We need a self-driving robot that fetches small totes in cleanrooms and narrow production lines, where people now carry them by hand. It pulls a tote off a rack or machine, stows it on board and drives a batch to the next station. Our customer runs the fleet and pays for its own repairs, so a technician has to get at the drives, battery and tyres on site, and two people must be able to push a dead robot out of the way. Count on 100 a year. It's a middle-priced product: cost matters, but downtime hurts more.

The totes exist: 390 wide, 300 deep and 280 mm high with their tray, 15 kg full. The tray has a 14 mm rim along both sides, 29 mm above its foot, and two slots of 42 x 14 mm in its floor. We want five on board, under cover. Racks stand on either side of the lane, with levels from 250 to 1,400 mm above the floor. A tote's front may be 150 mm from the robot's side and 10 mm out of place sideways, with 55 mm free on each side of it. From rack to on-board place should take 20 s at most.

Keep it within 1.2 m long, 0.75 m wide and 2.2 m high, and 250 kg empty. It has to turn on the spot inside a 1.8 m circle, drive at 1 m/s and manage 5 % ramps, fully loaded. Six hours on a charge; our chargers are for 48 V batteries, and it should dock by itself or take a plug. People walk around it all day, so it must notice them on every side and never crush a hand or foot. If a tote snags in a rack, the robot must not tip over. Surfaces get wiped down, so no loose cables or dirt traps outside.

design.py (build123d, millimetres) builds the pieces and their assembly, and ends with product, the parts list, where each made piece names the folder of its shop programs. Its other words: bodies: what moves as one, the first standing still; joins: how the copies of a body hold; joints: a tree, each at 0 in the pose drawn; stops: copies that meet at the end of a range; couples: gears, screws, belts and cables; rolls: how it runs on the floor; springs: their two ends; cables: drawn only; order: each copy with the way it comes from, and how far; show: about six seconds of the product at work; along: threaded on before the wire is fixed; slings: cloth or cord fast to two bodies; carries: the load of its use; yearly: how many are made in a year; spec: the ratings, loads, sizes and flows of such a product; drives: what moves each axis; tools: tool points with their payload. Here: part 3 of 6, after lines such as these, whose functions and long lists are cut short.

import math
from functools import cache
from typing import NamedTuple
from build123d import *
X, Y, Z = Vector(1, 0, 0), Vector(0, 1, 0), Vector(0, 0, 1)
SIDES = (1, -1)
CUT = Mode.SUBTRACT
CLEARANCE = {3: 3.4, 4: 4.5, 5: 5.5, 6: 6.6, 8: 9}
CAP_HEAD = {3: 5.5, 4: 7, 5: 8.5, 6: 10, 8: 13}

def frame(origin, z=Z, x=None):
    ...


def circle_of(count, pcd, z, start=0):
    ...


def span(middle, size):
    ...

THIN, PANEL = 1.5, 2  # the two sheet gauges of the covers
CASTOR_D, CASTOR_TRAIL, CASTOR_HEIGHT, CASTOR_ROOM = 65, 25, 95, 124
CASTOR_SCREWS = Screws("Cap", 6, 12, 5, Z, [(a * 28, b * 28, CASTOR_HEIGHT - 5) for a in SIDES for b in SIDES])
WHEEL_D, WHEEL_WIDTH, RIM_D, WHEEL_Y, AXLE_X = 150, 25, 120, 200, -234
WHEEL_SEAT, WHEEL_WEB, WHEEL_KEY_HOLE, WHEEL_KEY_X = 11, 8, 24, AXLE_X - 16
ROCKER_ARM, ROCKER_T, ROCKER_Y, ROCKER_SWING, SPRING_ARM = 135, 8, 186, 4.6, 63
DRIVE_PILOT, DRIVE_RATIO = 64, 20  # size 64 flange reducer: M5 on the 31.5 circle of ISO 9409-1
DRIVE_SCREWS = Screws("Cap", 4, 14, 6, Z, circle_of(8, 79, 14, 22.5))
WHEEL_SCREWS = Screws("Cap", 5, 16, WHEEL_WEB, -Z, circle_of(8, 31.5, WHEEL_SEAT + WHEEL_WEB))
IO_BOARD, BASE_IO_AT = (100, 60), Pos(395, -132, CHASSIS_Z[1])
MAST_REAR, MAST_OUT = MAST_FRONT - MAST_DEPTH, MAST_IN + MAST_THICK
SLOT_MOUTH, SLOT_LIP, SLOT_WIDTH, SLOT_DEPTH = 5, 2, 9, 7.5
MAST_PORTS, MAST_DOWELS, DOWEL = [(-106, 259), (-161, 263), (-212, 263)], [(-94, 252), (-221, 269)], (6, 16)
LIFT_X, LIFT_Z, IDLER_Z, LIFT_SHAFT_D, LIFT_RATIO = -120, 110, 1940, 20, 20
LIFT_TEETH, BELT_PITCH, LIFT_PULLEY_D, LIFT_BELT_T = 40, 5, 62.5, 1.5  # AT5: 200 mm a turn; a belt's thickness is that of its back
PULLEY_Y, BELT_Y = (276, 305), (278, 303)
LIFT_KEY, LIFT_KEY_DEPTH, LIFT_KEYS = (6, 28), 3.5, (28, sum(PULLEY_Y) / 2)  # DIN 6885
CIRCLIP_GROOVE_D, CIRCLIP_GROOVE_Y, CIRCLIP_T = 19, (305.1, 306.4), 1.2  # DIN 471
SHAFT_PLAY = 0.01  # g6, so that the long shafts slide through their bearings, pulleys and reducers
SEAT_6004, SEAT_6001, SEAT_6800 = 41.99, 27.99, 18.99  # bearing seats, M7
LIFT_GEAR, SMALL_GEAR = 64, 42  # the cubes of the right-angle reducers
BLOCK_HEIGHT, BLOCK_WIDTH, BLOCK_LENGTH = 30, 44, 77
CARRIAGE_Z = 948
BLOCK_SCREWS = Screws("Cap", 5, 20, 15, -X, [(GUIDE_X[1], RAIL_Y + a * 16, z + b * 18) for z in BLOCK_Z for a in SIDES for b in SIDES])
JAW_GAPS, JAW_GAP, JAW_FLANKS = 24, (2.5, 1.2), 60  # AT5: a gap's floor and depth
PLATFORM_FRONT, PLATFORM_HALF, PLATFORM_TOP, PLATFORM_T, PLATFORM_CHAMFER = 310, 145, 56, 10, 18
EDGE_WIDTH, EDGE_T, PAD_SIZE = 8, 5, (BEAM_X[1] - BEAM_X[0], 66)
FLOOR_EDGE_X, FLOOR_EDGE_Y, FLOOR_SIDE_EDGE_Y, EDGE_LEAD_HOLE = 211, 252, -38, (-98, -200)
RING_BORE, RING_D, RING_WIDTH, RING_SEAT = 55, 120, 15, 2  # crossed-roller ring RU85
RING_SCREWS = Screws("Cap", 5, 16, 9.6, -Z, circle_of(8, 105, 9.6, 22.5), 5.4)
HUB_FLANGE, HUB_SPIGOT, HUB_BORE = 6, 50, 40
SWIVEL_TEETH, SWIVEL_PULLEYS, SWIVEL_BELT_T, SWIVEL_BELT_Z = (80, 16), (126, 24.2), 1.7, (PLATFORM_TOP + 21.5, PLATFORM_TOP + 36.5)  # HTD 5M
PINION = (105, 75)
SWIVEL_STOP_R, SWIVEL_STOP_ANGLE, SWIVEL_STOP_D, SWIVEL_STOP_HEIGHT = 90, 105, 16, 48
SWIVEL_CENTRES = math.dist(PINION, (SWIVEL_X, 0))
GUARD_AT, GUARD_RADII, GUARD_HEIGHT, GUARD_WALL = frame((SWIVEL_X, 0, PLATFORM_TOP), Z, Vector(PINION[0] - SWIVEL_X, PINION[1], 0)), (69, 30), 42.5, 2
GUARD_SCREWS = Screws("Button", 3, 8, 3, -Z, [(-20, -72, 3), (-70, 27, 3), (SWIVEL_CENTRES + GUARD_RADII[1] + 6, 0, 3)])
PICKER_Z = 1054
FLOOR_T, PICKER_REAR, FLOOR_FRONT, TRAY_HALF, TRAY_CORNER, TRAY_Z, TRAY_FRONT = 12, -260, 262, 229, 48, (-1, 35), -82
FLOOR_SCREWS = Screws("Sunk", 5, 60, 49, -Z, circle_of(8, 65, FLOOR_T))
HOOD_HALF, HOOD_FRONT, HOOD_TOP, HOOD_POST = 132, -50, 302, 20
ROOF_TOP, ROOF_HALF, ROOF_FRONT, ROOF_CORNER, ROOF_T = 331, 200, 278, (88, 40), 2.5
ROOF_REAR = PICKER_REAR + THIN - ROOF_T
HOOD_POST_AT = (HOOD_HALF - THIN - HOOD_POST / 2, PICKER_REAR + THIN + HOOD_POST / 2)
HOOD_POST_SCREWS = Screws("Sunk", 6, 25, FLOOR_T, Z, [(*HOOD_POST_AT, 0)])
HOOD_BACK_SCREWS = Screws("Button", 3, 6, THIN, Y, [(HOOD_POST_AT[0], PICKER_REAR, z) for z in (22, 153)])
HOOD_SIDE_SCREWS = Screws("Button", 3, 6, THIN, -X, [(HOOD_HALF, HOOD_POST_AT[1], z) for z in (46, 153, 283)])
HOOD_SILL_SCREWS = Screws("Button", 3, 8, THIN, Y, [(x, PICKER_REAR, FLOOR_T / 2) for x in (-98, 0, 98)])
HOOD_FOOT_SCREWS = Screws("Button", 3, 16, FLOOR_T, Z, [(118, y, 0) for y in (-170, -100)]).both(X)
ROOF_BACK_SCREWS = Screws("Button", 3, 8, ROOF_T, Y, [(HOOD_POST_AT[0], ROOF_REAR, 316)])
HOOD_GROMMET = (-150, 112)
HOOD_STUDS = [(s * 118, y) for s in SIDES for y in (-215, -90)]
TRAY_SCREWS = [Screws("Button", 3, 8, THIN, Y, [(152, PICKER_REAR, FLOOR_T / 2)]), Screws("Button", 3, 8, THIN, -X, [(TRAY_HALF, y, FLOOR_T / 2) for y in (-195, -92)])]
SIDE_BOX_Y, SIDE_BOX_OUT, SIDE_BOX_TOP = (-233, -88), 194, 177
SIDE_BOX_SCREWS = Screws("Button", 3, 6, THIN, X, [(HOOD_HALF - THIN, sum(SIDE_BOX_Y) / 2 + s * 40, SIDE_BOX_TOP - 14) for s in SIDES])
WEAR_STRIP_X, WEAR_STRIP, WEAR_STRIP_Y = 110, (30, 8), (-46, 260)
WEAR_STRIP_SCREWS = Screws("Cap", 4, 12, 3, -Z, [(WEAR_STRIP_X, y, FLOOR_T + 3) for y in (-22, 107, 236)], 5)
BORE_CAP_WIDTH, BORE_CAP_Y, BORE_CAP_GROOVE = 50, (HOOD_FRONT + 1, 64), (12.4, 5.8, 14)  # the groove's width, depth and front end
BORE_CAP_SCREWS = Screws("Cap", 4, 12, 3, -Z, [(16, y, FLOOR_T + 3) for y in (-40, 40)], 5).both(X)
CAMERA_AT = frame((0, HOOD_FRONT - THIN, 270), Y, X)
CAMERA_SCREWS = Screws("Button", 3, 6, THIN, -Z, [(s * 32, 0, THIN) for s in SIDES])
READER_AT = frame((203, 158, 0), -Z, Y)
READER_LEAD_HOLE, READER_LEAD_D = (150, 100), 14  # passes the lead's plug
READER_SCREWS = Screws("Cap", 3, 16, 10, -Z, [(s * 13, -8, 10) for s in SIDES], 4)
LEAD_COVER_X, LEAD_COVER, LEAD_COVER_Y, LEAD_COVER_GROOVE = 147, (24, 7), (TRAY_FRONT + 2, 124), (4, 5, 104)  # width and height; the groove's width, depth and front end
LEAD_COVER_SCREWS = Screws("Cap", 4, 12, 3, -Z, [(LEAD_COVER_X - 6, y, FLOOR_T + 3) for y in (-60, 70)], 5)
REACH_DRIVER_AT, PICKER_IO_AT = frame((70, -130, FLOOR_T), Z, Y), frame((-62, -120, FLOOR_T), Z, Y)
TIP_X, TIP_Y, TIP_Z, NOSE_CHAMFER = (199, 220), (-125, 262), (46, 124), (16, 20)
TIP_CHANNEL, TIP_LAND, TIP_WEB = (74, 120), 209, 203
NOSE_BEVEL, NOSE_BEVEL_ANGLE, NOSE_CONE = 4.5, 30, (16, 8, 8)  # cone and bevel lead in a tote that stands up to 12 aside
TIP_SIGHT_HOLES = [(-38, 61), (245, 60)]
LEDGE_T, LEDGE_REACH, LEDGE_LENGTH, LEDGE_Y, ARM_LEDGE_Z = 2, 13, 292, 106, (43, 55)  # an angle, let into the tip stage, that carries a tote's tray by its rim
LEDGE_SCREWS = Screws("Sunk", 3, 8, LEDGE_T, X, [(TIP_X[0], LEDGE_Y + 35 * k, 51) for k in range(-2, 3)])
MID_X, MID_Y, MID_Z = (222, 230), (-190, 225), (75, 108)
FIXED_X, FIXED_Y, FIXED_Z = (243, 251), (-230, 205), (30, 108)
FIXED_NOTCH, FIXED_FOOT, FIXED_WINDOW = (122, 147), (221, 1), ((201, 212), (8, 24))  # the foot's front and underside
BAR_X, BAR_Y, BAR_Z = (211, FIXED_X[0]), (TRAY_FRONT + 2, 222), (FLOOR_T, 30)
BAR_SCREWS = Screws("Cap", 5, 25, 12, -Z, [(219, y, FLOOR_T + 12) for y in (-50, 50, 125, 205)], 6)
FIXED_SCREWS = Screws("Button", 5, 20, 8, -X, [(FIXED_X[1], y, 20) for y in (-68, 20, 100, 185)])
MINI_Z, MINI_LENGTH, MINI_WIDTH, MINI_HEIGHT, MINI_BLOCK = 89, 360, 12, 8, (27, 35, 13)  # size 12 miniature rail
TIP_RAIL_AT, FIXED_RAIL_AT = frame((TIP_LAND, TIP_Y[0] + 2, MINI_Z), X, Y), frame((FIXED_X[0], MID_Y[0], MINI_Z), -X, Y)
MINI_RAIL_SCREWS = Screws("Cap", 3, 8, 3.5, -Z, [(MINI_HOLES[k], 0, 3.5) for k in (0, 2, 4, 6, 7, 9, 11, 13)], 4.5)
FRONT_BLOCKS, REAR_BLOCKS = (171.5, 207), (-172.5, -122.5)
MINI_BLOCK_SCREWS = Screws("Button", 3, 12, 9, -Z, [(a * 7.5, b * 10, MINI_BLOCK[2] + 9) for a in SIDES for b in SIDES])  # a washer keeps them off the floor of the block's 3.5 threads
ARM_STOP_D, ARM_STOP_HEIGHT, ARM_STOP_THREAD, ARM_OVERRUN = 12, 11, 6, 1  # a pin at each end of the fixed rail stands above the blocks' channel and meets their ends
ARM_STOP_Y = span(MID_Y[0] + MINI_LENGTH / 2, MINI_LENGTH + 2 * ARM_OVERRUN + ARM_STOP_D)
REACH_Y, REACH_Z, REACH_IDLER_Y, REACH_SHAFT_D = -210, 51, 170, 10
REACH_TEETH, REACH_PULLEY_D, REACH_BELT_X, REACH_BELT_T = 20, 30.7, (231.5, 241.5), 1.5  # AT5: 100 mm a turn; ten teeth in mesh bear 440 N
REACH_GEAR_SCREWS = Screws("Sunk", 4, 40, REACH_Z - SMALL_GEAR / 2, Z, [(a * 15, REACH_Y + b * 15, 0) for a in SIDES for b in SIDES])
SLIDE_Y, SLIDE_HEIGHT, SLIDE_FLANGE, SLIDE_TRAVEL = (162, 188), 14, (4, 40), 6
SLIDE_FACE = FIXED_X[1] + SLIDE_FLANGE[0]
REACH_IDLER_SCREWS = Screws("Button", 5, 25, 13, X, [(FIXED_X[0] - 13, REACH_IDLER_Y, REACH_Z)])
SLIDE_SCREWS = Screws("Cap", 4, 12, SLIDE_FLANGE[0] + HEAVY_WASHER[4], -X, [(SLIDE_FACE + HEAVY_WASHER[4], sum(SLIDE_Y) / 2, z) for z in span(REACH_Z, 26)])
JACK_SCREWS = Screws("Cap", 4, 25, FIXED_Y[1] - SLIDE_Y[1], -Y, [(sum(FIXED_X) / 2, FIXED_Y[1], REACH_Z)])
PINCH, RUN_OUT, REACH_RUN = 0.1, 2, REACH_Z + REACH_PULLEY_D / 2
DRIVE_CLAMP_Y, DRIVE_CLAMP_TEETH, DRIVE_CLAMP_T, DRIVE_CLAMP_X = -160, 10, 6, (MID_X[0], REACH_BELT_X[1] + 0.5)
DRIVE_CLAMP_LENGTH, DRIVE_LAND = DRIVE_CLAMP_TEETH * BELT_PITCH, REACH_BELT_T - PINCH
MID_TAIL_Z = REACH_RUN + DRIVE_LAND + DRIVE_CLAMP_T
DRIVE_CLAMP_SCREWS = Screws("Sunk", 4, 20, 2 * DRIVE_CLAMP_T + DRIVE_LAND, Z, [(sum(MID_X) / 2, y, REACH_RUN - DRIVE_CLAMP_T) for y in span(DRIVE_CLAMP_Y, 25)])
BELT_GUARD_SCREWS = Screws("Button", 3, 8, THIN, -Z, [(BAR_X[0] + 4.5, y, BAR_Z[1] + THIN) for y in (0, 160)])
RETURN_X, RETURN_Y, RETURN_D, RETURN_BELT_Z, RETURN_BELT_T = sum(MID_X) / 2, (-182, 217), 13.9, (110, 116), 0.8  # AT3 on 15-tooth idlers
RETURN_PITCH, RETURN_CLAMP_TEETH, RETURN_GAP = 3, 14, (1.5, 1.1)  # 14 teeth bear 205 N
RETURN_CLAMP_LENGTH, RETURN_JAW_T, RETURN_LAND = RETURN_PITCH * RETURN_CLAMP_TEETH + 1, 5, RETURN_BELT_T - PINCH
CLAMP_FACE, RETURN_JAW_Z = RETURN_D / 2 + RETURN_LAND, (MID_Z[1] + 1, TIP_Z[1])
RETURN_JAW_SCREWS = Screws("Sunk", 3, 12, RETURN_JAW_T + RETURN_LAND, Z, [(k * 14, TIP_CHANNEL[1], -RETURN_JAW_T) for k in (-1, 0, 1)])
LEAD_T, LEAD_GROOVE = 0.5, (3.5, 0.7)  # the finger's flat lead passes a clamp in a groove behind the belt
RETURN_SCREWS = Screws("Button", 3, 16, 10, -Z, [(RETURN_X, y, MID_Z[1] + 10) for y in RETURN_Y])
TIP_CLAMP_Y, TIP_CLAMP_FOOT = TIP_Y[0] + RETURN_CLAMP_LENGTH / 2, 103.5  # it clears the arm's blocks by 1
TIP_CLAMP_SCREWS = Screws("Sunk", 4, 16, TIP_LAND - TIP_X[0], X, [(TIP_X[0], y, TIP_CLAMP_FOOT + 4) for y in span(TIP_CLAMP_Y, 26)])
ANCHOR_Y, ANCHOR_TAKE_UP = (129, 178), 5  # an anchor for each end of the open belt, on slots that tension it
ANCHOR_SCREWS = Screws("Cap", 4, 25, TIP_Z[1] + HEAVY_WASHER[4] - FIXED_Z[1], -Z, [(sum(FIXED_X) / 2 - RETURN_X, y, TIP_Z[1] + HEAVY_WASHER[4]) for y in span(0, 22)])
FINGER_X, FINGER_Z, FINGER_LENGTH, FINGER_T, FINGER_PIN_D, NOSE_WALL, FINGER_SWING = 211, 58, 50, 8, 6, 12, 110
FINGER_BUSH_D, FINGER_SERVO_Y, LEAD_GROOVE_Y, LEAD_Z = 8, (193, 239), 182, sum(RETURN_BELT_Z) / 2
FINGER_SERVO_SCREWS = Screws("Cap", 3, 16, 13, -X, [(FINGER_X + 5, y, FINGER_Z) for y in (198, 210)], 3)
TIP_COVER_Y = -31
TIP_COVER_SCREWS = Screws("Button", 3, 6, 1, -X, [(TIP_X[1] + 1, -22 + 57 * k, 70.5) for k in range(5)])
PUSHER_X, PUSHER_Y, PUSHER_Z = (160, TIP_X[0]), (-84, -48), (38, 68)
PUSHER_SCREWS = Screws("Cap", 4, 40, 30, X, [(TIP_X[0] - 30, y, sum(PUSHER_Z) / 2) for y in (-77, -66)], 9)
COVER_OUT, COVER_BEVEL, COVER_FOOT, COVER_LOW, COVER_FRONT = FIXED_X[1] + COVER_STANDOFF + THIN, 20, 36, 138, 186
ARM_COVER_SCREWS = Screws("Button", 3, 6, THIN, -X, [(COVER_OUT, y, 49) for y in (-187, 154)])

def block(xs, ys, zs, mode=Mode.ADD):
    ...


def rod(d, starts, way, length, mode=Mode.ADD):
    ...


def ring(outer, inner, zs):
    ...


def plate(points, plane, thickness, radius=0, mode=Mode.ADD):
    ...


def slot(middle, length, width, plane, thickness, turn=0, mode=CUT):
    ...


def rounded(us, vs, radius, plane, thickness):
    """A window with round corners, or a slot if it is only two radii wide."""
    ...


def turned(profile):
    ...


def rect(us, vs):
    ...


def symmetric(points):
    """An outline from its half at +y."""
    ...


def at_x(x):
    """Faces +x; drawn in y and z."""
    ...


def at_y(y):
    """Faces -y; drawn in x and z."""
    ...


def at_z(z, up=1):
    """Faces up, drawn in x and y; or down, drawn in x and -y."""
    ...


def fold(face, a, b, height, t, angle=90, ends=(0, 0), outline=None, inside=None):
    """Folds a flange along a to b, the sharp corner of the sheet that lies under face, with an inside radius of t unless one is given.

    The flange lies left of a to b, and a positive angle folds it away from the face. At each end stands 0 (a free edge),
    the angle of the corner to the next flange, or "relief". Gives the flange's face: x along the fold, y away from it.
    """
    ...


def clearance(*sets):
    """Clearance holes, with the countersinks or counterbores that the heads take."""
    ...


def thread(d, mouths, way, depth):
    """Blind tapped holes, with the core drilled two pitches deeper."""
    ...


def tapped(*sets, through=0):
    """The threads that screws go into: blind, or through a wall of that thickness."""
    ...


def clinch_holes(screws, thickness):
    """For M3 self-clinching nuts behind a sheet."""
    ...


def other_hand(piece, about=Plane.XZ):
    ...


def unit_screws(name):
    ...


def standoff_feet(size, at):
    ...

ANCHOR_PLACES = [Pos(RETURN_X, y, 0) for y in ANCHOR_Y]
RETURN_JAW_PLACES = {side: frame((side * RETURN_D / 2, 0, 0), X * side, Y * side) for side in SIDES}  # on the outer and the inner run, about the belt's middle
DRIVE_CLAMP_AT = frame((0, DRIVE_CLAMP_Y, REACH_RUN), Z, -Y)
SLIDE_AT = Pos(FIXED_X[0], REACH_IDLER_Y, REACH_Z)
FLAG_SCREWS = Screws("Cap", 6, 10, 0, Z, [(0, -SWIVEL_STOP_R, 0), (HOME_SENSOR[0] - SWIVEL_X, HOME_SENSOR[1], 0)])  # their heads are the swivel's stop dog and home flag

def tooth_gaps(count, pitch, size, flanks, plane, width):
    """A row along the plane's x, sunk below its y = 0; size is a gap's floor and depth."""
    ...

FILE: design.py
def make_swivel_stop():
    r, top = SWIVEL_STOP_D / 2, SWIVEL_STOP_HEIGHT
    with BuildPart() as p:
        turned([(0, 0), (r - 0.5, 0), (r, 0.5), (r, top - 0.5), (r - 0.5, top), (0, top)])
        thread(8, [(0, 0, 0)], Z, 18)
    return p.part


def make_swivel_guard():
    """Shuts the swivel's belt in; about the swivel's axis on the platform, with the pinion on +x."""
    lean = (GUARD_RADII[0] - GUARD_RADII[1]) / SWIVEL_CENTRES
    with BuildPart() as p:
        rod(14, [(x, y, 0) for x, y, _ in GUARD_SCREWS.seats], Z, GUARD_SCREWS.grip)
        for wall, mode in ((0, Mode.ADD), (GUARD_WALL, CUT)):
            with BuildSketch() as outline:
                wheels = [(x, r - wall) for x, r in zip((0, SWIVEL_CENTRES), GUARD_RADII)]
                for x, r in wheels:
                    with Locations((x, 0)):
                        Circle(r)
                Polygon(*symmetric([(x + r * lean, -r * math.sqrt(1 - lean * lean)) for x, r in wheels]), align=None)
            extrude(outline.sketch, amount=GUARD_HEIGHT - wall, dir=Z, mode=mode)
        rod(84, [(0, 0, 0)], Z, GUARD_HEIGHT, CUT)
        clearance(GUARD_SCREWS)
    return p.part


HUB_Z = PLATFORM_TOP - RING_SEAT + RING_WIDTH  # on the carriage
HUB_RISE = PICKER_Z - CARRIAGE_Z - HUB_Z


def make_swivel_hub():
    """Pilots the ring, the pulley and the picker's floor on one axis, and passes the cables."""
    pilot, spigot, bore, top = RING_BORE / 2 - 0.02, HUB_SPIGOT / 2 - 0.02, HUB_BORE / 2, HUB_RISE + 8
    with BuildPart() as p:
        turned([(bore, -5), (bore + 1, -6), (pilot - 0.5, -6), (pilot, -5.5), (pilot, 0), (40, 0), (40, HUB_FLANGE), (spigot, HUB_FLANGE), (spigot, top - 0.5), (spigot - 0.5, top), (bore + 1, top), (bore, top - 1)])
        rod(CLEARANCE[5], circle_of(8, 65, 0), Z, HUB_FLANGE, CUT)
    return p.part


# ================================================================ picker


def make_picker_floor():
    """A solid plate, which holds both arms level on the hub when they carry a tote at full reach."""
    rear, half = PICKER_REAR + THIN, TRAY_HALF - THIN
    corner = TRAY_CORNER - 0.4
    with BuildPart() as p:
        plate([(s * x, y) for s in SIDES for x, y in [(half - corner, rear), (half, rear + corner), (half, FLOOR_FRONT - 17), (half - 17, FLOOR_FRONT)][::s]], Plane.XY, FLOOR_T)
        rod(HUB_SPIGOT, [(0, 0, 0)], Z, FLOOR_T, CUT)
        rod(READER_LEAD_D, [(*READER_LEAD_HOLE, 0)], Z, FLOOR_T, CUT)
        rod(7, [(*EDGE_LEAD_HOLE, 0)], Z, FLOOR_T, CUT)
        clearance(FLOOR_SCREWS, HOOD_POST_SCREWS.both(X), HOOD_FOOT_SCREWS, REACH_GEAR_SCREWS)
        tapped(BAR_SCREWS.both(X), WEAR_STRIP_SCREWS.both(X), BORE_CAP_SCREWS, LEAD_COVER_SCREWS, FLAG_SCREWS, READER_SCREWS.moved(READER_AT), unit_screws("Small driver").moved(REACH_DRIVER_AT), standoff_feet(IO_BOARD, PICKER_IO_AT), through=FLOOR_T)
        tapped(HOOD_SILL_SCREWS, *TRAY_SCREWS, *(s.mirrored(X) for s in TRAY_SCREWS))
    return p.part

def ramped(rear, front):
    return [(rear, 0), (rear, WEAR_STRIP[1]), (front - 16, WEAR_STRIP[1]), (front, WEAR_STRIP[1] - 6), (front, 0)]


WEAR_STRIP_OUTLINE, BORE_CAP_OUTLINE = ramped(*WEAR_STRIP_Y), ramped(*BORE_CAP_Y)


def make_wear_strip():
    """The tote rides up the ramps of two of these, and slides on them."""
    with BuildPart() as p:
        plate(WEAR_STRIP_OUTLINE, at_x(-WEAR_STRIP[0] / 2), WEAR_STRIP[0])
        clearance(WEAR_STRIP_SCREWS.within(Pos(WEAR_STRIP_X, 0, FLOOR_T)))
    return p.part


def make_bore_cap():
    """Shuts the hub's bore, and grips the two cables in its groove as far as the hood; a tray that sags slides on it."""
    width, depth, front = BORE_CAP_GROOVE
    with BuildPart() as p:
        plate(BORE_CAP_OUTLINE, at_x(-BORE_CAP_WIDTH / 2), BORE_CAP_WIDTH)
        rounded(span(0, width), (BORE_CAP_Y[0] - 10, front), 4.5, Plane.XY, depth)
        clearance(BORE_CAP_SCREWS.within(Pos(0, 0, FLOOR_T)))
    return p.part


def make_lead_cover():
    """Covers the code reader's lead and its hole in the floor; a tote's tray passes 1 above it."""
    (width, height), (rear, front), (groove, depth, end) = LEAD_COVER, LEAD_COVER_Y, LEAD_COVER_GROOVE
    with BuildPart() as p:
        plate([(rear, 0), (rear, height), (front - 16, height), (front, 2), (front, 0)], at_x(-width / 2), width)
        rounded(span(READER_LEAD_HOLE[0] - LEAD_COVER_X, groove), (rear - 10, end), groove / 2, Plane.XY, depth)
        clearance(LEAD_COVER_SCREWS.within(Pos(LEAD_COVER_X, 0, FLOOR_T)))
    return p.part


@cache
def make_right_hood_post():
    at = Pos(*HOOD_POST_AT, FLOOR_T)
    with BuildPart() as p:
        block(span(0, HOOD_POST), span(0, HOOD_POST), (0, ROOF_TOP - 6 - FLOOR_T))
        tapped(*(s.within(at) for s in (HOOD_POST_SCREWS, HOOD_BACK_SCREWS, HOOD_SIDE_SCREWS, ROOF_BACK_SCREWS)))
    return p.part


def make_left_hood_post():
    return other_hand(make_right_hood_post(), Plane.YZ)


def make_hood():
    """Front and sides of the box that holds the reach drive, its driver, the camera and the picker's board."""
    face, top, depth = Plane((0, HOOD_FRONT, 0), x_dir=-X, z_dir=Y), ROOF_TOP - ROOF_T, HOOD_FRONT - PICKER_REAR - THIN - 0.3
    tall = top - FLOOR_T
    with BuildPart() as p:
        plate(rect((-HOOD_HALF, HOOD_HALF), (FLOOR_T, top)), face, -THIN)
        for s in SIDES:
            a, b = [(-s * HOOD_HALF, FLOOR_T), (-s * HOOD_HALF, top)][::s]
            wall = fold(face, a, b, depth, THIN)
            for u, reach in zip((0, tall)[::s], (135, 182)):
                fold(wall, *[(u, 32), (u, reach)][:: 1 if u == 0 else -1], 24, THIN, ends=("relief", "relief"))
            side = at_x(s * HOOD_HALF)
            slot([(REACH_Y, FLOOR_T)], 2 * (REACH_Z - FLOOR_T) + 16, 16, side, -s * THIN, 90)
            rod(16, [(s * HOOD_HALF, *HOOD_GROMMET)], X * -s, THIN, CUT)
            block((s * (HOOD_HALF - THIN), s * HOOD_HALF), (PICKER_REAR, PICKER_REAR + 5), (top - 4, top), CUT)
        slot([(0, FLOOR_T)], 40, 26, face, -THIN)
        slot([(0, 0)], 50, 20, Plane(CAMERA_AT), THIN)
        rod(4.5, [(x, y, top) for x, y in HOOD_STUDS], -Z, THIN, CUT)
        clinch_holes(HOOD_FOOT_SCREWS, THIN)
        clearance(CAMERA_SCREWS.moved(CAMERA_AT), *(s for each in (HOOD_SIDE_SCREWS, SIDE_BOX_SCREWS) for s in (each, each.mirrored(X))))
    return p.part


def make_hood_back():
    with BuildPart() as p:
        plate(rect((-HOOD_HALF, HOOD_HALF), (TRAY_Z[0], HOOD_TOP)), at_y(PICKER_REAR + THIN), THIN)
        clearance(HOOD_BACK_SCREWS.both(X), HOOD_SILL_SCREWS)
    return p.part


def make_hood_roof():
    """Shelters the tote. Its three front lips are short, so that the tote passes under them"""
    top, (in_x, in_y), drop = at_z(ROOF_TOP), ROOF_CORNER, ROOF_TOP - HOOD_TOP - 0.5
    corners = [(-ROOF_HALF, ROOF_REAR), (-ROOF_HALF, ROOF_FRONT - in_y), (in_x - ROOF_HALF, ROOF_FRONT), (ROOF_HALF - in_x, ROOF_FRONT), (ROOF_HALF, ROOF_FRONT - in_y), (ROOF_HALF, ROOF_REAR)]
    nose = math.degrees(math.atan2(in_y, in_x))
    turns = [90, 90 - nose, nose, nose, 90 - nose, 90]
    with BuildPart() as p:
        plate(corners, top, -ROOF_T)
        for k in range(6):
            fold(top, corners[k], corners[(k + 1) % 6], 16 if k in (1, 2, 3) else drop, ROOF_T, ends=(turns[k], turns[(k + 1) % 6]))
        rod(4, [(x, y, ROOF_TOP) for x, y in HOOD_STUDS], -Z, ROOF_T, CUT)
        clearance(ROOF_BACK_SCREWS.both(X))
    return p.part


@cache
def make_right_tray():
    top, drop = at_z(TRAY_Z[1]), TRAY_Z[1] - TRAY_Z[0]
    edge = [(TRAY_HALF, TRAY_FRONT), (TRAY_HALF, PICKER_REAR + TRAY_CORNER), (TRAY_HALF - TRAY_CORNER, PICKER_REAR), (HOOD_HALF + 2, PICKER_REAR)]
    with BuildPart() as p:
        plate([*edge, (HOOD_HALF + 2, TRAY_FRONT)], top, -THIN)
        for a, b, ends in zip(edge, edge[1:], ((0, 45), (45, 45), (45, 0))):
            fold(top, a, b, drop, THIN, ends=ends)
        clearance(*TRAY_SCREWS)
    return p.part


def make_left_tray():
    return other_hand(make_right_tray(), Plane.YZ)


def make_side_box():
    """Covers the reach shaft between hood and arm; drawn about its own middle."""
    top, (y0, y1), drop = at_z(SIDE_BOX_TOP), span(0, SIDE_BOX_Y[1] - SIDE_BOX_Y[0]), SIDE_BOX_TOP - TRAY_Z[1] - 0.5
    with BuildPart() as p:
        plate(rect((HOOD_HALF, SIDE_BOX_OUT), (y0, y1)), top, -THIN)
        fold(top, (HOOD_HALF, y1), (SIDE_BOX_OUT, y1), drop, THIN, ends=(90, 0))
        fold(top, (SIDE_BOX_OUT, y0), (HOOD_HALF, y0), drop, THIN, ends=(0, 90))
        fold(top, (HOOD_HALF, y0), (HOOD_HALF, y1), 24, THIN, ends=(90, 90))
        clinch_holes(SIDE_BOX_SCREWS.moved(Pos(0, -sum(SIDE_BOX_Y) / 2, 0)), THIN)
    return p.part


@cache
def make_right_arm_cover():
    face, rear, step, high = at_x(COVER_OUT), SIDE_BOX_Y[0] + COVER_BEVEL, SIDE_BOX_Y[1], SIDE_BOX_TOP - COVER_BEVEL
    slope, inward, mitre = COVER_BEVEL * math.sqrt(2), COVER_OUT - COVER_BEVEL - SIDE_BOX_OUT - 2, COVER_BEVEL - 2
    tall, long = high - COVER_FOOT, step - rear
    with BuildPart() as p:
        plate([(rear, COVER_FOOT), (rear, high), (step, high), (step, COVER_LOW), (COVER_FRONT, COVER_LOW), (COVER_FRONT, COVER_FOOT)], face, -THIN)
        back = fold(face, (rear, COVER_FOOT), (rear, high), slope, THIN, 45, ends=(0, 90), outline=[(0, 0), (0, slope), (tall + mitre, slope), (tall + mitre, slope - 1.3), (tall - 0.5, 0)])
        fold(back, (0, slope), (tall + mitre, slope), inward, THIN, 45)
        top = fold(face, (rear, high), (step, high), slope, THIN, 45, ends=(90, 0), outline=[(0.5, 0), (-mitre, slope - 1.3), (-mitre, slope), (long, slope), (long, 0)])
        fold(top, (-mitre, slope), (long, slope), inward, THIN, 45)
        fold(face, (step, COVER_LOW), (COVER_FRONT, COVER_LOW), 36, THIN, ends=("relief", 90))
        fold(face, (COVER_FRONT, COVER_LOW), (COVER_FRONT, COVER_FOOT), COVER_OUT - SLIDE_FACE - 2, THIN, ends=(90, 0))
        clearance(ARM_COVER_SCREWS)
    return p.part


def make_left_arm_cover():
    return other_hand(make_right_arm_cover(), Plane.YZ)


def make_reach_gear_foot():
    with BuildPart() as p:
        block(span(0, SMALL_GEAR), span(0, SMALL_GEAR), (0, REACH_Z - SMALL_GEAR / 2 - FLOOR_T))
        rod(CLEARANCE[4], [(a * 15, b * 15, 0) for a in SIDES for b in SIDES], Z, 20, CUT)
    return p.part


REACH_SHAFT_HALF, REACH_FLAT, REACH_FLAT_LENGTH = FIXED_X[0] + 5, 0.5, 8
REACH_SET_SCREWS = (-227, 26, 227)  # along the shaft: a pulley, the reducer's collar, a pulley


def make_reach_shaft():
    """Common to both arms, with a flat under each set screw."""
    r, half = (REACH_SHAFT_D - SHAFT_PLAY) / 2, REACH_SHAFT_HALF
    with BuildPart() as p:
        turned([(0, -half), (r - 0.6, -half), (r, 0.6 - half), (r, half - 0.6), (r - 0.6, half), (0, half)])
        for z in REACH_SET_SCREWS:
            block((REACH_SHAFT_D / 2 - REACH_FLAT, r), (-r, r), span(z, REACH_FLAT_LENGTH), CUT)
    return p.part


@cache
def make_right_arm_bar():
    with BuildPart() as p:
        block(BAR_X, BAR_Y, BAR_Z)
        clearance(BAR_SCREWS)
        tapped(FIXED_SCREWS, BELT_GUARD_SCREWS)
    return p.part


def make_left_arm_bar():
    return other_hand(make_right_arm_bar(), Plane.YZ)


@cache
def make_right_fixed_stage():
    thick, inner = FIXED_X[1] - FIXED_X[0], at_x(FIXED_X[0])
    with BuildPart() as p:
        plate([(FIXED_Y[0], FIXED_Z[0]), (FIXED_Y[0], FIXED_Z[1]), (FIXED_Y[1], FIXED_Z[1]), (FIXED_Y[1], BAR_Z[1]), (FIXED_FOOT[0], BAR_Z[1]), FIXED_FOOT, (FIXED_NOTCH[1], FIXED_FOOT[1]), (FIXED_NOTCH[1], BAR_Z[1]),
               (FIXED_NOTCH[0], BAR_Z[1]), (FIXED_NOTCH[0], BAR_Z[0]), (BAR_Y[0], BAR_Z[0]), (BAR_Y[0], FIXED_Z[0] + 6), (FIXED_Y[0] + 40, FIXED_Z[0] + 6)], inner, thick)
        plate(rect(*FIXED_WINDOW), inner, thick, 2, CUT)
        rod(SEAT_6800, [(FIXED_X[0], REACH_Y, REACH_Z)], X, 5, CUT)
        rod(16, [(FIXED_X[0], REACH_Y, REACH_Z)], X, thick, CUT)
        plate(rect(span(sum(SLIDE_Y) / 2, SLIDE_Y[1] - SLIDE_Y[0] + SLIDE_TRAVEL + 1), span(REACH_Z, SLIDE_HEIGHT + 0.4)), inner, thick, 0.5, CUT)
        clearance(FIXED_SCREWS, JACK_SCREWS)
        rod(3, [(FIXED_X[0], y, z) for _, y, z in ARM_COVER_SCREWS.seats], X, thick, CUT)
        rod(ARM_STOP_THREAD, [(FIXED_X[0], y, MINI_Z) for y in ARM_STOP_Y], X, thick, CUT)
        tapped(MINI_RAIL_SCREWS.moved(FIXED_RAIL_AT), SLIDE_SCREWS, through=thick)
        tapped(*(ANCHOR_SCREWS.moved(at) for at in ANCHOR_PLACES))
    return p.part


def make_left_fixed_stage():
    return other_hand(make_right_fixed_stage(), Plane.YZ)


def make_idler_slide():
    """About the idler's axis, on the face that its race stands on."""
    ys, body, (thick, height) = [y - REACH_IDLER_Y for y in SLIDE_Y], FIXED_X[1] - FIXED_X[0], SLIDE_FLANGE
    with BuildPart() as p:
        block((0, body), ys, span(0, SLIDE_HEIGHT))
        block((body, body + thick), ys, span(0, height))
        slot([(y, z) for _, y, z in SLIDE_SCREWS.within(SLIDE_AT).seats], CLEARANCE[4] + SLIDE_TRAVEL, CLEARANCE[4], at_x(body), thick)
        tapped(REACH_IDLER_SCREWS.within(SLIDE_AT), through=body + thick)
        thread(JACK_SCREWS.d, [(body / 2, ys[1], 0)], -Y, JACK_SCREWS.length - JACK_SCREWS.grip + SLIDE_TRAVEL / 2 + 1)
    return p.part


@cache
def make_right_belt_guard():
    """Keeps fingers from the reach belt's lower run and from its idler"""
    face, rear, front, foot = at_x(RETURN_X), BAR_Y[0] + 2, REACH_IDLER_Y + 26, BAR_Z[1]
    low, high, knee = REACH_Z, MID_Z[0] - 2, REACH_IDLER_Y - 24
    with BuildPart() as p:
        plate([(rear, foot), (rear, low), (knee, low), (knee, high), (front, high), (front, foot + 6), (front - 6, foot + 6), (front - 6, foot)], face, -THIN)
        fold(face, (front - 6, foot), (rear, foot), RETURN_X - BAR_X[0], THIN)
        fold(face, (front, high), (front, foot + 6), FIXED_X[0] - RETURN_X - 1, THIN, -90)
        clearance(BELT_GUARD_SCREWS)
    return p.part


def make_left_belt_guard():
    return other_hand(make_right_belt_guard(), Plane.YZ)


FRONT_BLOCK_PLACES = [frame((TIP_LAND, y, MINI_Z), X, Y) for y in FRONT_BLOCKS]
REAR_BLOCK_PLACES = [frame((FIXED_X[0], y, MINI_Z), -X, Y) for y in REAR_BLOCKS]


def make_middle_stage():
    """The same plate on both sides, of steel for its sideways stiffness; drawn about its own middle plane."""
    thick, at = MID_X[1] - MID_X[0], Pos(RETURN_X, 0, 0)
    with BuildPart() as p:
        plate([(MID_Y[0], MID_TAIL_Z), (MID_Y[0], MID_Z[1]), (MID_Y[1], MID_Z[1]), (MID_Y[1], MID_Z[0]), (DRIVE_CLAMP_Y + DRIVE_CLAMP_LENGTH / 2 + 4, MID_Z[0]), (DRIVE_CLAMP_Y + DRIVE_CLAMP_LENGTH / 2, MID_TAIL_Z)], at_x(-thick / 2), thick)
        clearance(*(MINI_BLOCK_SCREWS.moved(place).within(at) for place in FRONT_BLOCK_PLACES + REAR_BLOCK_PLACES))
        tapped(DRIVE_CLAMP_SCREWS.within(at), RETURN_SCREWS.within(at))
    return p.part


TIP_OUTLINE = [(TIP_Y[0], TIP_Z[0]), (TIP_Y[0], TIP_Z[1]), (TIP_Y[1] - NOSE_CHAMFER[0], TIP_Z[1]), (TIP_Y[1], TIP_Z[1] - NOSE_CHAMFER[1]), (TIP_Y[1], TIP_Z[0])]
TIP_POCKETS = [  # along y, in z, mouth and floor in x, corner radius
    ("rail channel", (TIP_Y[0] - 10, TIP_Y[1] - NOSE_CHAMFER[0] - 2), TIP_CHANNEL, TIP_X[1], TIP_LAND, 4),
    ("notch for the clamp", (TIP_Y[0] - 10, TIP_Y[0] + RETURN_CLAMP_LENGTH + 0.5), span(TIP_Z[1], 20), TIP_X[1], TIP_LAND, 4),
    *(("pocket", ys, (MINI_Z + 9, TIP_CHANNEL[1] - 2), TIP_LAND, TIP_WEB, 4) for ys in ((-80, 76), (84, 203), (211, TIP_Y[1] - NOSE_CHAMFER[0] - 4))),
    ("recess", (TIP_Y[0] - 10, -88), (51, 69), TIP_X[1], 216, 3.5),
    ("trough", (TIP_COVER_Y - 19, TIP_Y[1] - NOSE_WALL), span(FINGER_Z, 18), TIP_X[1], 212, 3.5),
    ("servo pocket", (FINGER_SERVO_Y[0] - 10, TIP_Y[1] - NOSE_WALL), span(FINGER_Z, 18), 212, TIP_WEB, 3.5),
    ("lead groove", span(LEAD_GROOVE_Y, 8), (FINGER_Z, MINI_Z + 16), TIP_X[1], TIP_WEB, 3.5),
]
LEDGE_REBATE = (LEDGE_Y - LEDGE_LENGTH / 2 - 6, TIP_Y[1] + 10), (TIP_Z[0] - 8, ARM_LEDGE_Z[1]), 4.5  # along y, in z, corner radius
NOSE_BEVEL_LENGTH = NOSE_BEVEL / math.tan(math.radians(NOSE_BEVEL_ANGLE))


@cache
def make_right_tip_stage():
    """Toward the tote it has a rebate for the ledge and a bevelled nose; outside it has a channel for the rail, pockets, and a trough for the finger's servo."""
    thick = TIP_X[1] - TIP_X[0]
    with BuildPart() as p:
        plate(TIP_OUTLINE, at_x(TIP_X[0]), thick)
        for _, ys, zs, mouth, floor, radius in TIP_POCKETS:
            plate(rect(ys, zs), at_x(floor), mouth - floor, radius, CUT)
        plate(rect(*LEDGE_REBATE[:2]), at_x(TIP_X[0]), LEDGE_T, LEDGE_REBATE[2], CUT)
        plate([(TIP_X[0], TIP_Y[1] - NOSE_BEVEL_LENGTH), (TIP_X[0], TIP_Y[1]), (TIP_X[0] + NOSE_BEVEL, TIP_Y[1])], at_z(TIP_Z[0]), TIP_Z[1] - TIP_Z[0], mode=CUT)
        rod(6, [(TIP_X[0], y, z) for y, z in TIP_SIGHT_HOLES], X, thick, CUT)
        rod(FINGER_BUSH_D, [(FINGER_X, TIP_Y[1], FINGER_Z)], -Y, NOSE_WALL, CUT)
        rod(2.5, TIP_COVER_SCREWS.seats, -X, thick + 1, CUT)
        tapped(TIP_COVER_SCREWS, MINI_RAIL_SCREWS.moved(TIP_RAIL_AT), PUSHER_SCREWS, LEDGE_SCREWS)
        tapped(FINGER_SERVO_SCREWS, through=TIP_WEB - TIP_X[0])
        clearance(TIP_CLAMP_SCREWS)
    return p.part


def make_left_tip_stage():
    return other_hand(make_right_tip_stage(), Plane.YZ)


def make_ledge():
    """About the middle of its face. Its foot is tapered at both ends, so that it leads a tray in on either arm."""
    face, half, foot = at_x(LEDGE_T), LEDGE_LENGTH / 2, LEDGE_REACH + LEDGE_T
    with BuildPart() as p:
        plate(rect((-half, half), ARM_LEDGE_Z), face, -LEDGE_T)
        taper = [(0, 0), (0, 7), (25, foot), (LEDGE_LENGTH - 25, foot), (LEDGE_LENGTH, 7), (LEDGE_LENGTH, 0)]
        fold(face, (half, ARM_LEDGE_Z[0]), (-half, ARM_LEDGE_Z[0]), foot, LEDGE_T, outline=taper)
        clearance(LEDGE_SCREWS.within(Pos(TIP_X[0], LEDGE_Y, 0)))
    return p.part


def make_tip_cover():
    with BuildPart() as p:
        plate(rect((TIP_COVER_Y, TIP_Y[1]), (TIP_Z[0], TIP_CHANNEL[0])), at_x(0), 1)
        clearance(TIP_COVER_SCREWS.within(Pos(TIP_X[1], 0, 0)))
    return p.part


def make_pusher():
    """About its seat on the tip stage."""
    with BuildPart() as p:
        block((PUSHER_X[0] - PUSHER_X[1], 0), PUSHER_Y, span(0, PUSHER_Z[1] - PUSHER_Z[0]))
        clearance(PUSHER_SCREWS.within(Pos(PUSHER_X[1], 0, sum(PUSHER_Z) / 2)))
    return p.part


def toothed_jaw(length, teeth, pitch, gap, ys, belt_edge, land, thickness):
    """Along x, with its teeth's crests on z = 0. They run from the edge at ys[0] to the belt's other edge, where a groove parts them from the land."""
    way = math.copysign(1, ys[1] - ys[0])
    block(span(0, length), ys, (-thickness, 0))
    block(span(0, length), (belt_edge, ys[1]), (0, land))
    block(span(0, length), (belt_edge, belt_edge + way * RUN_OUT), (-gap[1], land), CUT)
    tooth_gaps(teeth, pitch, gap, JAW_FLANKS, at_y(max(ys[0], belt_edge)), abs(belt_edge - ys[0]))


def make_drive_clamp():
    """The jaw under the upper run of the reach belt; its y is the picker's x."""
    with BuildPart() as p:
        toothed_jaw(DRIVE_CLAMP_LENGTH, DRIVE_CLAMP_TEETH, BELT_PITCH, JAW_GAP, DRIVE_CLAMP_X[::-1], REACH_BELT_X[0], DRIVE_LAND, DRIVE_CLAMP_T)
        clearance(DRIVE_CLAMP_SCREWS.within(DRIVE_CLAMP_AT))
    return p.part


def make_drive_backing():
    """Between that jaw and the middle stage's lower edge; drawn about the jaw's datum."""
    with BuildPart() as p:
        plate(rect(span(0, DRIVE_CLAMP_LENGTH), DRIVE_CLAMP_X), at_z(DRIVE_LAND), DRIVE_CLAMP_T, 1)
        rod(CLEARANCE[4], DRIVE_CLAMP_SCREWS.within(DRIVE_CLAMP_AT).seats, Z, DRIVE_CLAMP_SCREWS.grip, CUT)
    return p.part


def make_return_jaw():
    """Stands between the two runs of a return belt, on a tip clamp or an anchor; its y is the picker's z."""
    with BuildPart() as p:
        toothed_jaw(RETURN_CLAMP_LENGTH, RETURN_CLAMP_TEETH, RETURN_PITCH, RETURN_GAP, RETURN_JAW_Z, RETURN_BELT_Z[1], RETURN_LAND, RETURN_JAW_T)
        clearance(RETURN_JAW_SCREWS)
    return p.part


def clamp_block(side, back, foot):
    """Behind one run of a return belt; about that belt's middle."""
    face, ys = side * CLAMP_FACE, span(0, RETURN_CLAMP_LENGTH)
    block((face, back - RETURN_X), ys, (foot, TIP_Z[1]))
    block((face, face + side * LEAD_GROOVE[1]), ys, span(LEAD_Z, LEAD_GROOVE[0]), CUT)


def make_tip_clamp():
    """Stands in a notch of the tip stage, on the inner run."""
    thick = RETURN_X - CLAMP_FACE - TIP_LAND
    with BuildPart() as p:
        clamp_block(-1, TIP_LAND, TIP_CLAMP_FOOT)
        tapped(RETURN_JAW_SCREWS.moved(RETURN_JAW_PLACES[-1]), TIP_CLAMP_SCREWS.within(Pos(RETURN_X, TIP_CLAMP_Y, 0)), through=thick)
    return p.part


def make_anchor_clamp():
    """Holds one end of the outer run to the fixed stage."""
    with BuildPart() as p:
        clamp_block(1, FIXED_X[1], FIXED_Z[1])
        tapped(RETURN_JAW_SCREWS.moved(RETURN_JAW_PLACES[1]))
        slot([(x, y) for x, y, _ in ANCHOR_SCREWS.seats], CLEARANCE[4] + ANCHOR_TAKE_UP, CLEARANCE[4], at_z(FIXED_Z[1]), TIP_Z[1] - FIXED_Z[1], 90)
    return p.part


FINGER_SEAT = NOSE_WALL + 1.5  # from the pin's collar
FINGER_KEY = 1.5  # the floor of the hole that the finger's set screw enters, from the pin's axis
CONE_BORE = 5.8  # pressed on the pin's end


def make_finger_pin():
    """Its collar takes the tote's pull on the bush's flange, and the servo's shaft in its bore."""
    r, end = FINGER_PIN_D / 2 - 0.02, FINGER_SEAT + FINGER_T + NOSE_CONE[2] - 0.5
    with BuildPart() as p:
        turned([(2, -8), (5.2, -8), (5.5, -7.7), (5.5, 0), (r, 0), (r, end - 0.4), (r - 0.4, end), (0, end), (0, -1.5), (2, -1.5)])
        rod(3, [(0, 0, -4.5)], X, 6, CUT)
        rod(3.2, [(FINGER_KEY, 0, FINGER_SEAT + FINGER_T / 2)], X, r, CUT)
    return p.part


def make_finger():
    with BuildPart() as p:
        with BuildSketch():
            Circle(8)
            with Locations((FINGER_LENGTH / 2 - 2.5, 0)):
                SlotOverall(FINGER_LENGTH + 5, 10)
            Circle(FINGER_PIN_D / 2, mode=CUT)
        extrude(amount=FINGER_T)
        rod(3, [(0, 0, FINGER_T / 2)], Y, 8, CUT)
    return p.part


def make_nose_cone():
    foot, tip, length = NOSE_CONE
    with BuildPart() as p:
        turned([(CONE_BORE / 2, 0), (foot / 2, 0), (foot / 2, 1), (tip / 2, length), (CONE_BORE / 2, length)])
    return p.part


# ================================================================ bought units, to their catalogue sizes


def hexagon(across, z0, z1, mode=Mode.ADD):
    with BuildSketch(at_z(z0)) as outline:
        RegularPolygon(across / 2, 6, major_radius=False)
    extrude(outline.sketch, amount=z1 - z0, mode=mode)


def square(size, zs, corner):
    plate(rect(span(0, size), span(0, size)), at_z(zs[0]), zs[1] - zs[0], corner)


@cache
def make_screw(head, d, length):
    r, tip = d / 2, min(0.12 * d, 0.6)
    shank = [(0, -length), (r - tip, -length), (r, tip - length)]
    key = {3: 2, 4: 2.5, 5: 3, 6: 4, 8: 5}[d]
    with BuildPart() as p:
        if head == "Cap":
            turned([*shank, (r, 0), (CAP_HEAD[d] / 2, 0), (CAP_HEAD[d] / 2, 0.9 * d), (CAP_HEAD[d] / 2 - 0.09 * d, d), (0, d)])
            hexagon({3: 2.5, 4: 3, 5: 4, 6: 5, 8: 6}[d], 0.45 * d, d, CUT)
        elif head == "Button":
            rim = {6: 5.25, 8: 7}.get(d, 0.95 * d)
            turned([*shank, (r, 0), (rim, 0), (rim, 0.08 * d), (0.91 * rim, 0.22 * d), (0.41 * rim, 0.55 * d), (0, 0.55 * d)])
            hexagon(key, 0.22 * d, d, CUT)
        elif head == "Sunk":
            turned([*shank, (r, -0.62 * d), (1.12 * d, 0), (0, 0)])
            hexagon(key, -0.44 * d, 0, CUT)
        else:
            turned([*shank, (r, 0), (0, 0)])
            hexagon(r, -0.39 * d, 0, CUT)
    return p.part


def make_nut(d, across, height):
    with BuildPart() as p:
        hexagon(across, 0, height)
        rod(d, [(0, 0, 0)], Z, height, CUT)
    return p.part


def make_lock_nut(d, across, thread_height, height):
    with BuildPart() as p:
        hexagon(across, 0, thread_height)
        rod(across - 0.8, [(0, 0, 0)], Z, height)
        rod(d, [(0, 0, 0)], Z, height, CUT)
    return p.part


def make_clinch_nut():
    with BuildPart() as p:
        turned([(1.5, -0.9), (2.1, -0.9), (2.1, 0), (3.15, 0), (3.15, 1.5), (1.5, 1.5)])
    return p.part


def make_grommet(hole, wall, bore):
    r, lip = hole / 2, hole / 2 + 1.5
    with BuildPart() as p:
        turned([(bore / 2, -1.5), (r, -1.5), (lip, 0), (r, 0), (r, wall), (lip, wall), (lip, wall + 1.5), (bore / 2, wall + 1.5)])
    return p.part


def make_circlip():
    """Widest at its back, with a lug for the pliers on each side of its gap."""
    r = CIRCLIP_GROOVE_D / 2
    with BuildPart() as p:
        with BuildSketch():
            with Locations((0.7, 0)):
                Circle(r + 1.9)
            with Locations(*((-r - 1.5, s * 3) for s in SIDES)):
                Circle(2)
                Circle(1, mode=CUT)
            Circle(r, mode=CUT)
            Rectangle(2 * r, 3, align=(Align.MAX, Align.CENTER), mode=CUT)
        extrude(amount=CIRCLIP_T)
    return p.part


def make_safety_edge(length, width):
    """Sticks on z = 0, and lies along x."""
    with BuildPart() as p:
        block(span(0, length), span(0, width), (0, EDGE_T))
        fillet(p.edges().filter_by(Axis.X).group_by(Axis.Z)[-1], 2)
    return p.part


def make_cable_clip(width):
    """Sticks on z = 0; its cables run along x."""
    with BuildPart() as p:
        block(span(0, 16), span(0, width + 8), (0, 2))
        block(span(0, 8), span(0, width + 3.2), (0, 10.6))
        block(span(0, 8), span(0, width + 0.2), (2, 9.1), CUT)
    return p.part


def make_ring(outer, inner, height):
    """A washer, spacer, sleeve or bearing ring."""
    with BuildPart() as p:
        ring(outer, inner, (0, height))
    return p.part


def make_stud(length):
    with BuildPart() as p:
        turned([(0, 0), (2, 0), (2, length - 0.5), (1.5, length), (0, length)])
    return p.part


def make_dowel():
    r, length = DOWEL[0] / 2, DOWEL[1]
    with BuildPart() as p:
        turned([(0, 0), (r - 0.6, 0), (r, 0.6), (r, length - 0.6), (r - 0.6, length), (0, length)])
    return p.part


def make_bush(bore, outer, flange, length, collar):
    with BuildPart() as p:
        turned([(bore / 2, -collar), (flange / 2, -collar), (flange / 2, 0), (outer / 2, 0), (outer / 2, length), (bore / 2, length)])
    return p.part


def make_standoff(length):
    with BuildPart() as p:
        hexagon(5.5, 0, length)
        rod(3, [(0, 0, 0)], -Z, 6)
        rod(3, [(0, 0, length)], -Z, 7, CUT)
    return p.part


def make_slot_nut(screws):
    """Lies under the slot's lips, on z = 0; the sprung ball in its back keeps it where it is pushed to."""
    with BuildPart() as p:
        block(span(0, SLOT_WIDTH - 0.4), span(0, 16), (-4.5, 0))
        with Locations((0, 5.5 * (len(screws) < 3), SLOT_LIP - SLOT_DEPTH + 1.5)):
            Sphere(1.5)
        rod(screws[0], [(0, y, 0) for y in screws[1:]], -Z, 4.5, CUT)
    return p.part


def make_key():
    width, length = LIFT_KEY
    with BuildPart() as p:
        slot([(0, 0)], length, width, at_x(LIFT_SHAFT_D / 2 - LIFT_KEY_DEPTH), width, 90, Mode.ADD)
    return p.part


# A servo motor hangs below its flange, shaft up: stator, then brake, then encoder.
SERVO_400, SERVO_100 = (60, 78, 32, 20, 14), (40, 62, 26, 20, 8)  # flange, stator, brake, encoder, shaft


def make_stator(size):
    flange, length, *_, shaft = size
    with BuildPart() as p:
        square(flange, (-length, 0), flange / 6)
        rod(flange * 0.56, [(0, 0, 8 - length)], Z, length - 18, CUT)
        rod(shaft + 0.1, [(0, 0, 0)], -Z, length, CUT)
    return p.part


def make_rotor(size, nose, brake=True):
    """Nose: how far its pinion reaches into the reducer."""
    flange, length, brake_length, _, shaft = size
    with BuildPart() as p:
        rod(shaft, [(0, 0, nose)], -Z, nose + length + brake * brake_length + 10)
        rod(flange * 0.56 - 1, [(0, 0, 9 - length)], Z, length - 20)
    return p.part


def make_brake(size):
    flange, length, brake, _, shaft = size
    with BuildPart() as p:
        square(flange - 2, (-length - brake, -length), flange / 4)
        rod(shaft + 0.1, [(0, 0, -length)], -Z, brake, CUT)
    return p.part


def make_encoder(size, brake=True):
    """With the motor's socket on its side."""
    flange, length, brake_length, depth, shaft = size
    front = -length - brake * brake_length
    with BuildPart() as p:
        rod(flange - 4, [(0, 0, front)], -Z, depth)
        block((0, flange / 2 + 6), span(0, 14), (front - depth + 3, front - 3))
        rod(shaft + 0.1, [(0, 0, front)], -Z, 11, CUT)
    return p.part


DRIVE_LENGTH = WHEEL_Y + WHEEL_SEAT - ROCKER_Y + 20  # from the motor's flange to the output's

def make_wheel_reducer():
    with BuildPart() as p:
        square(SERVO_400[0], (0, 14), 10)
        rod(88, [(0, 0, 14)], Z, 6)
        rod(DRIVE_PILOT - 0.05, [(0, 0, 20)], Z, DRIVE_LENGTH - 24)
        rod(SERVO_400[4] + 0.1, [(0, 0, 0)], Z, 22, CUT)
        rod(50.1, [(0, 0, 22)], Z, DRIVE_LENGTH - 30, CUT)
        rod(40.1, [(0, 0, DRIVE_LENGTH)], -Z, 8, CUT)
        clearance(DRIVE_SCREWS)
    return p.part


WHEEL_OUTPUT_SCREWS = WHEEL_SCREWS.moved(Pos(0, 0, WHEEL_Y - ROCKER_Y + 20))


def make_wheel_output():
    with BuildPart() as p:
        turned([(0, 22.05), (25, 22.05), (25, DRIVE_LENGTH - 8.05), (19.98, DRIVE_LENGTH - 8.05), (19.98, DRIVE_LENGTH), (0, DRIVE_LENGTH)])
        tapped(WHEEL_OUTPUT_SCREWS)
    return p.part


def make_angle_reducer(cube, neck, servo, output, screws):
    """Output along z through the middle of its cube; the motor's flange lies at x = -neck."""
    with BuildPart() as p:
        block(span(0, cube), span(0, cube), span(0, cube))
        plate(rect(span(0, servo[0]), span(0, servo[0])), at_x(-neck), neck - cube / 2, servo[0] / 6)
        rod(output + 0.1, [(0, 0, -cube / 2)], Z, cube, CUT)
        rod(output + 6.1, [(0, 0, -6.05)], Z, 12.1, CUT)
        rod(servo[4] + 0.1, [(-neck, 0, 0)], X, neck, CUT)
        tapped(screws)
    return p.part


LIFT_NECK, SMALL_NECK = 75, 52
LIFT_GEAR_AT = frame((LIFT_X, 0, LIFT_Z), Y, X)
SWIVEL_GEAR_AT = frame((*PINION, PLATFORM_TOP - PLATFORM_T - SMALL_GEAR / 2), Z, Y)
REACH_GEAR_AT = frame((0, REACH_Y, REACH_Z), X, -Z)


def make_lift_output():
    """A hollow shaft with a keyway at -y, and a set screw over the key."""
    with BuildPart() as p:
        ring(34, LIFT_SHAFT_D, (-LIFT_GEAR / 2, LIFT_GEAR / 2 + 11))
        ring(40, 30, span(0, 12))
        block(span(0, LIFT_KEY[0]), (-LIFT_SHAFT_D / 2 - 2.8, 0), (10, LIFT_GEAR), CUT)
        rod(4, [(0, 0, LIFT_GEAR / 2 + 5)], -Y, 20, CUT)
    return p.part


def make_swivel_output():
    with BuildPart() as p:
        rod(20, [(0, 0, -SMALL_GEAR / 2)], Z, SMALL_GEAR + 4)
        rod(26, [(0, 0, -6)], Z, 12)
        rod(10, [(0, 0, 0)], Z, SMALL_GEAR / 2 + PLATFORM_T + 39)
        block((4.5, 5), (-5, 5), (SMALL_GEAR / 2 + 12, 80), CUT)
    return p.part


def make_reach_output():
    with BuildPart() as p:
        ring(20, REACH_SHAFT_D, (-SMALL_GEAR / 2, SMALL_GEAR / 2 + 10))
        ring(26, 18, span(0, 12))
        rod(4, [(0, 0, REACH_SET_SCREWS[1])], -X, 10, CUT)
    return p.part


def toothed(d, teeth, zs, bore):
    """A pulley's rim with its tooth gaps."""
    with BuildSketch(at_z(zs[0])) as outline:
        Circle(d / 2)
        with PolarLocations(d / 2 - 0.5, teeth):
            Circle(1.45, mode=CUT)
        Circle(bore / 2, mode=CUT)
    extrude(outline.sketch, amount=zs[1] - zs[0])


def make_lift_pulley():
    """Its boss bears on the inner ring of the shaft's bearing."""
    width = PULLEY_Y[1] - PULLEY_Y[0]
    with BuildPart() as p:
        toothed(LIFT_PULLEY_D, LIFT_TEETH, (1.5, width - 1.5), LIFT_SHAFT_D)
        for zs in ((0, 1.5), (width - 1.5, width)):
            ring(LIFT_PULLEY_D + 5, LIFT_SHAFT_D, zs)
        ring(27, LIFT_SHAFT_D, (MAST_OUT - 1 - PULLEY_Y[0], 0))
        block(span(0, LIFT_KEY[0]), (-LIFT_SHAFT_D / 2 - 2.8, 0), (0, width), CUT)
    return p.part


def make_swivel_pulley():
    with BuildPart() as p:
        toothed(SWIVEL_PULLEYS[0], SWIVEL_TEETH[0], (0, 20), HUB_SPIGOT)
        ring(80, HUB_SPIGOT, (20, HUB_RISE - HUB_FLANGE))
        rod(CLEARANCE[5], circle_of(8, 65, 0), Z, HUB_RISE, CUT)
    return p.part


def make_small_pulley(d, teeth, width, hub, boss=0):
    """Flanged, bore 10, with an M4 set screw in its hub."""
    with BuildPart() as p:
        toothed(d, teeth, (0, width), 10)
        for zs in ((-0.8, 0), (width, width + 0.8)):
            ring(d + 5, 10, zs)
        ring(20, 10, (-hub, -0.8))
        if boss:
            ring(12.6, 10, (width + 0.8, boss))
        rod(4, [(0, 0, -4.8)], X, 10, CUT)
    return p.part


def make_idler_race(bore, outer, length):
    with BuildPart() as p:
        ring(outer, bore, (0, length))
        ring(outer + 2, bore, span(length / 2, 2))
    return p.part


def make_idler_wheel(d, race, length, width):
    (z0, z1), r, flange = span(length / 2, width), d / 2, min(d / 8, 2.5)
    with BuildPart() as p:
        turned([(race / 2 + 0.05, z0 - 0.8), (r + flange, z0 - 0.8), (r + flange, z0), (r, z0), (r, z1), (r + flange, z1), (r + flange, z1 + 0.8), (race / 2 + 0.05, z1 + 0.8)])
        rod(race + 2.1, [(0, 0, length / 2 - 1.05)], Z, 2.1, CUT)
    return p.part


def make_belt(d0, d1, distance, thickness, width):
    """Round a wheel at the origin and one on +x. Its teeth are left off"""
    with BuildPart() as p:
        with BuildSketch():
            for grow, mode in ((thickness, Mode.ADD), (0, CUT)):
                r0, r1 = d0 / 2 + grow, d1 / 2 + grow
                lean = (r0 - r1) / distance
                rise = math.sqrt(1 - lean * lean)
                a, b = (r0 * lean, r0 * rise), (distance + r1 * lean, r1 * rise)
                with BuildLine():
                    Line(a, b)
                    ThreePointArc(b, (distance + r1, 0), (b[0], -b[1]))
                    Line((b[0], -b[1]), (a[0], -a[1]))
                    ThreePointArc((a[0], -a[1]), (-r0, 0), a)
                make_face(mode=mode)
        extrude(amount=width)
    return p.part


def rail_section(width, height, play=0):
    half, waist = width / 2 + play, width / 2 - width / 10 + play
    right = [(half, 0), (half, 0.45 * height), (waist, 0.6 * height), (waist, 0.7 * height), (half, 0.82 * height), (half, height + play)]
    return [*right, *((-u, v) for u, v in reversed(right))]


def make_rail(width, height, length, holes, screws):
    """Along x, on z = 0."""
    with BuildPart() as p:
        plate(rail_section(width, height), Plane.YZ, length)
        clearance(screws._replace(way=-Z, seats=[(x, 0, screws.grip) for x in holes]))
    return p.part


def make_rail_block(width, length, height, rail, lift, screws):
    with BuildPart() as p:
        block(span(0, length - 12), span(0, width), (lift, height))
        block(span(0, length), span(0, width - 1), (lift, height - 0.8))
        plate(rail_section(*rail, 0.03), at_x(-length / 2), length, mode=CUT)
        tapped(screws)
    return p.part


LIFT_BLOCK_SCREWS = BLOCK_SCREWS._replace(way=-Z, seats=[(a * 18, b * 16, BLOCK_HEIGHT + BLOCK_SCREWS.grip) for a in SIDES for b in SIDES])


def make_buffer(d, height, stud, length):
    with BuildPart() as p:
        turned([(0, -length), (stud / 2, -length), (stud / 2, 0), (d / 2, 0), (d / 2, height - 1), (d / 2 - 1, height), (0, height)])
    return p.part


def make_arm_stop():
    r, stud, length = ARM_STOP_D / 2, ARM_STOP_THREAD / 2, FIXED_X[1] - FIXED_X[0]
    with BuildPart() as p:
        turned([(0, -length), (stud - 0.6, -length), (stud, 0.6 - length), (stud, 0), (r, 0), (r, ARM_STOP_HEIGHT - 0.5), (r - 0.5, ARM_STOP_HEIGHT), (0, ARM_STOP_HEIGHT)])
        hexagon(4, ARM_STOP_HEIGHT - 4, ARM_STOP_HEIGHT, CUT)
    return p.part


def make_barrel_sensor(below, above):
    with BuildPart() as p:
        rod(12, [(0, 0, -below)], Z, below + above)
    return p.part


def make_ring_half(inner):
    with BuildPart() as p:
        vee = [(43, 0), (43, 5), (45.5, RING_WIDTH / 2), (43, 10), (43, RING_WIDTH)]
        if inner:
            turned([(RING_BORE / 2, 0), *((r - 0.05, z) for r, z in vee), (RING_BORE / 2, RING_WIDTH)])
            rod(5, circle_of(8, 65, 0), Z, RING_WIDTH, CUT)
        else:
            turned([(RING_D / 2 - 0.01, 0), *vee, (RING_D / 2 - 0.01, RING_WIDTH)])
            clearance(RING_SCREWS)
    return p.part


def make_castor_plate():
    with BuildPart() as p:
        square(74, (CASTOR_HEIGHT - 5, CASTOR_HEIGHT), 6)
        rod(20, [(0, 0, CASTOR_HEIGHT - 5)], -Z, 8)
        rod(30, [(0, 0, CASTOR_HEIGHT - 10)], -Z, 3)
        clearance(CASTOR_SCREWS)
    return p.part
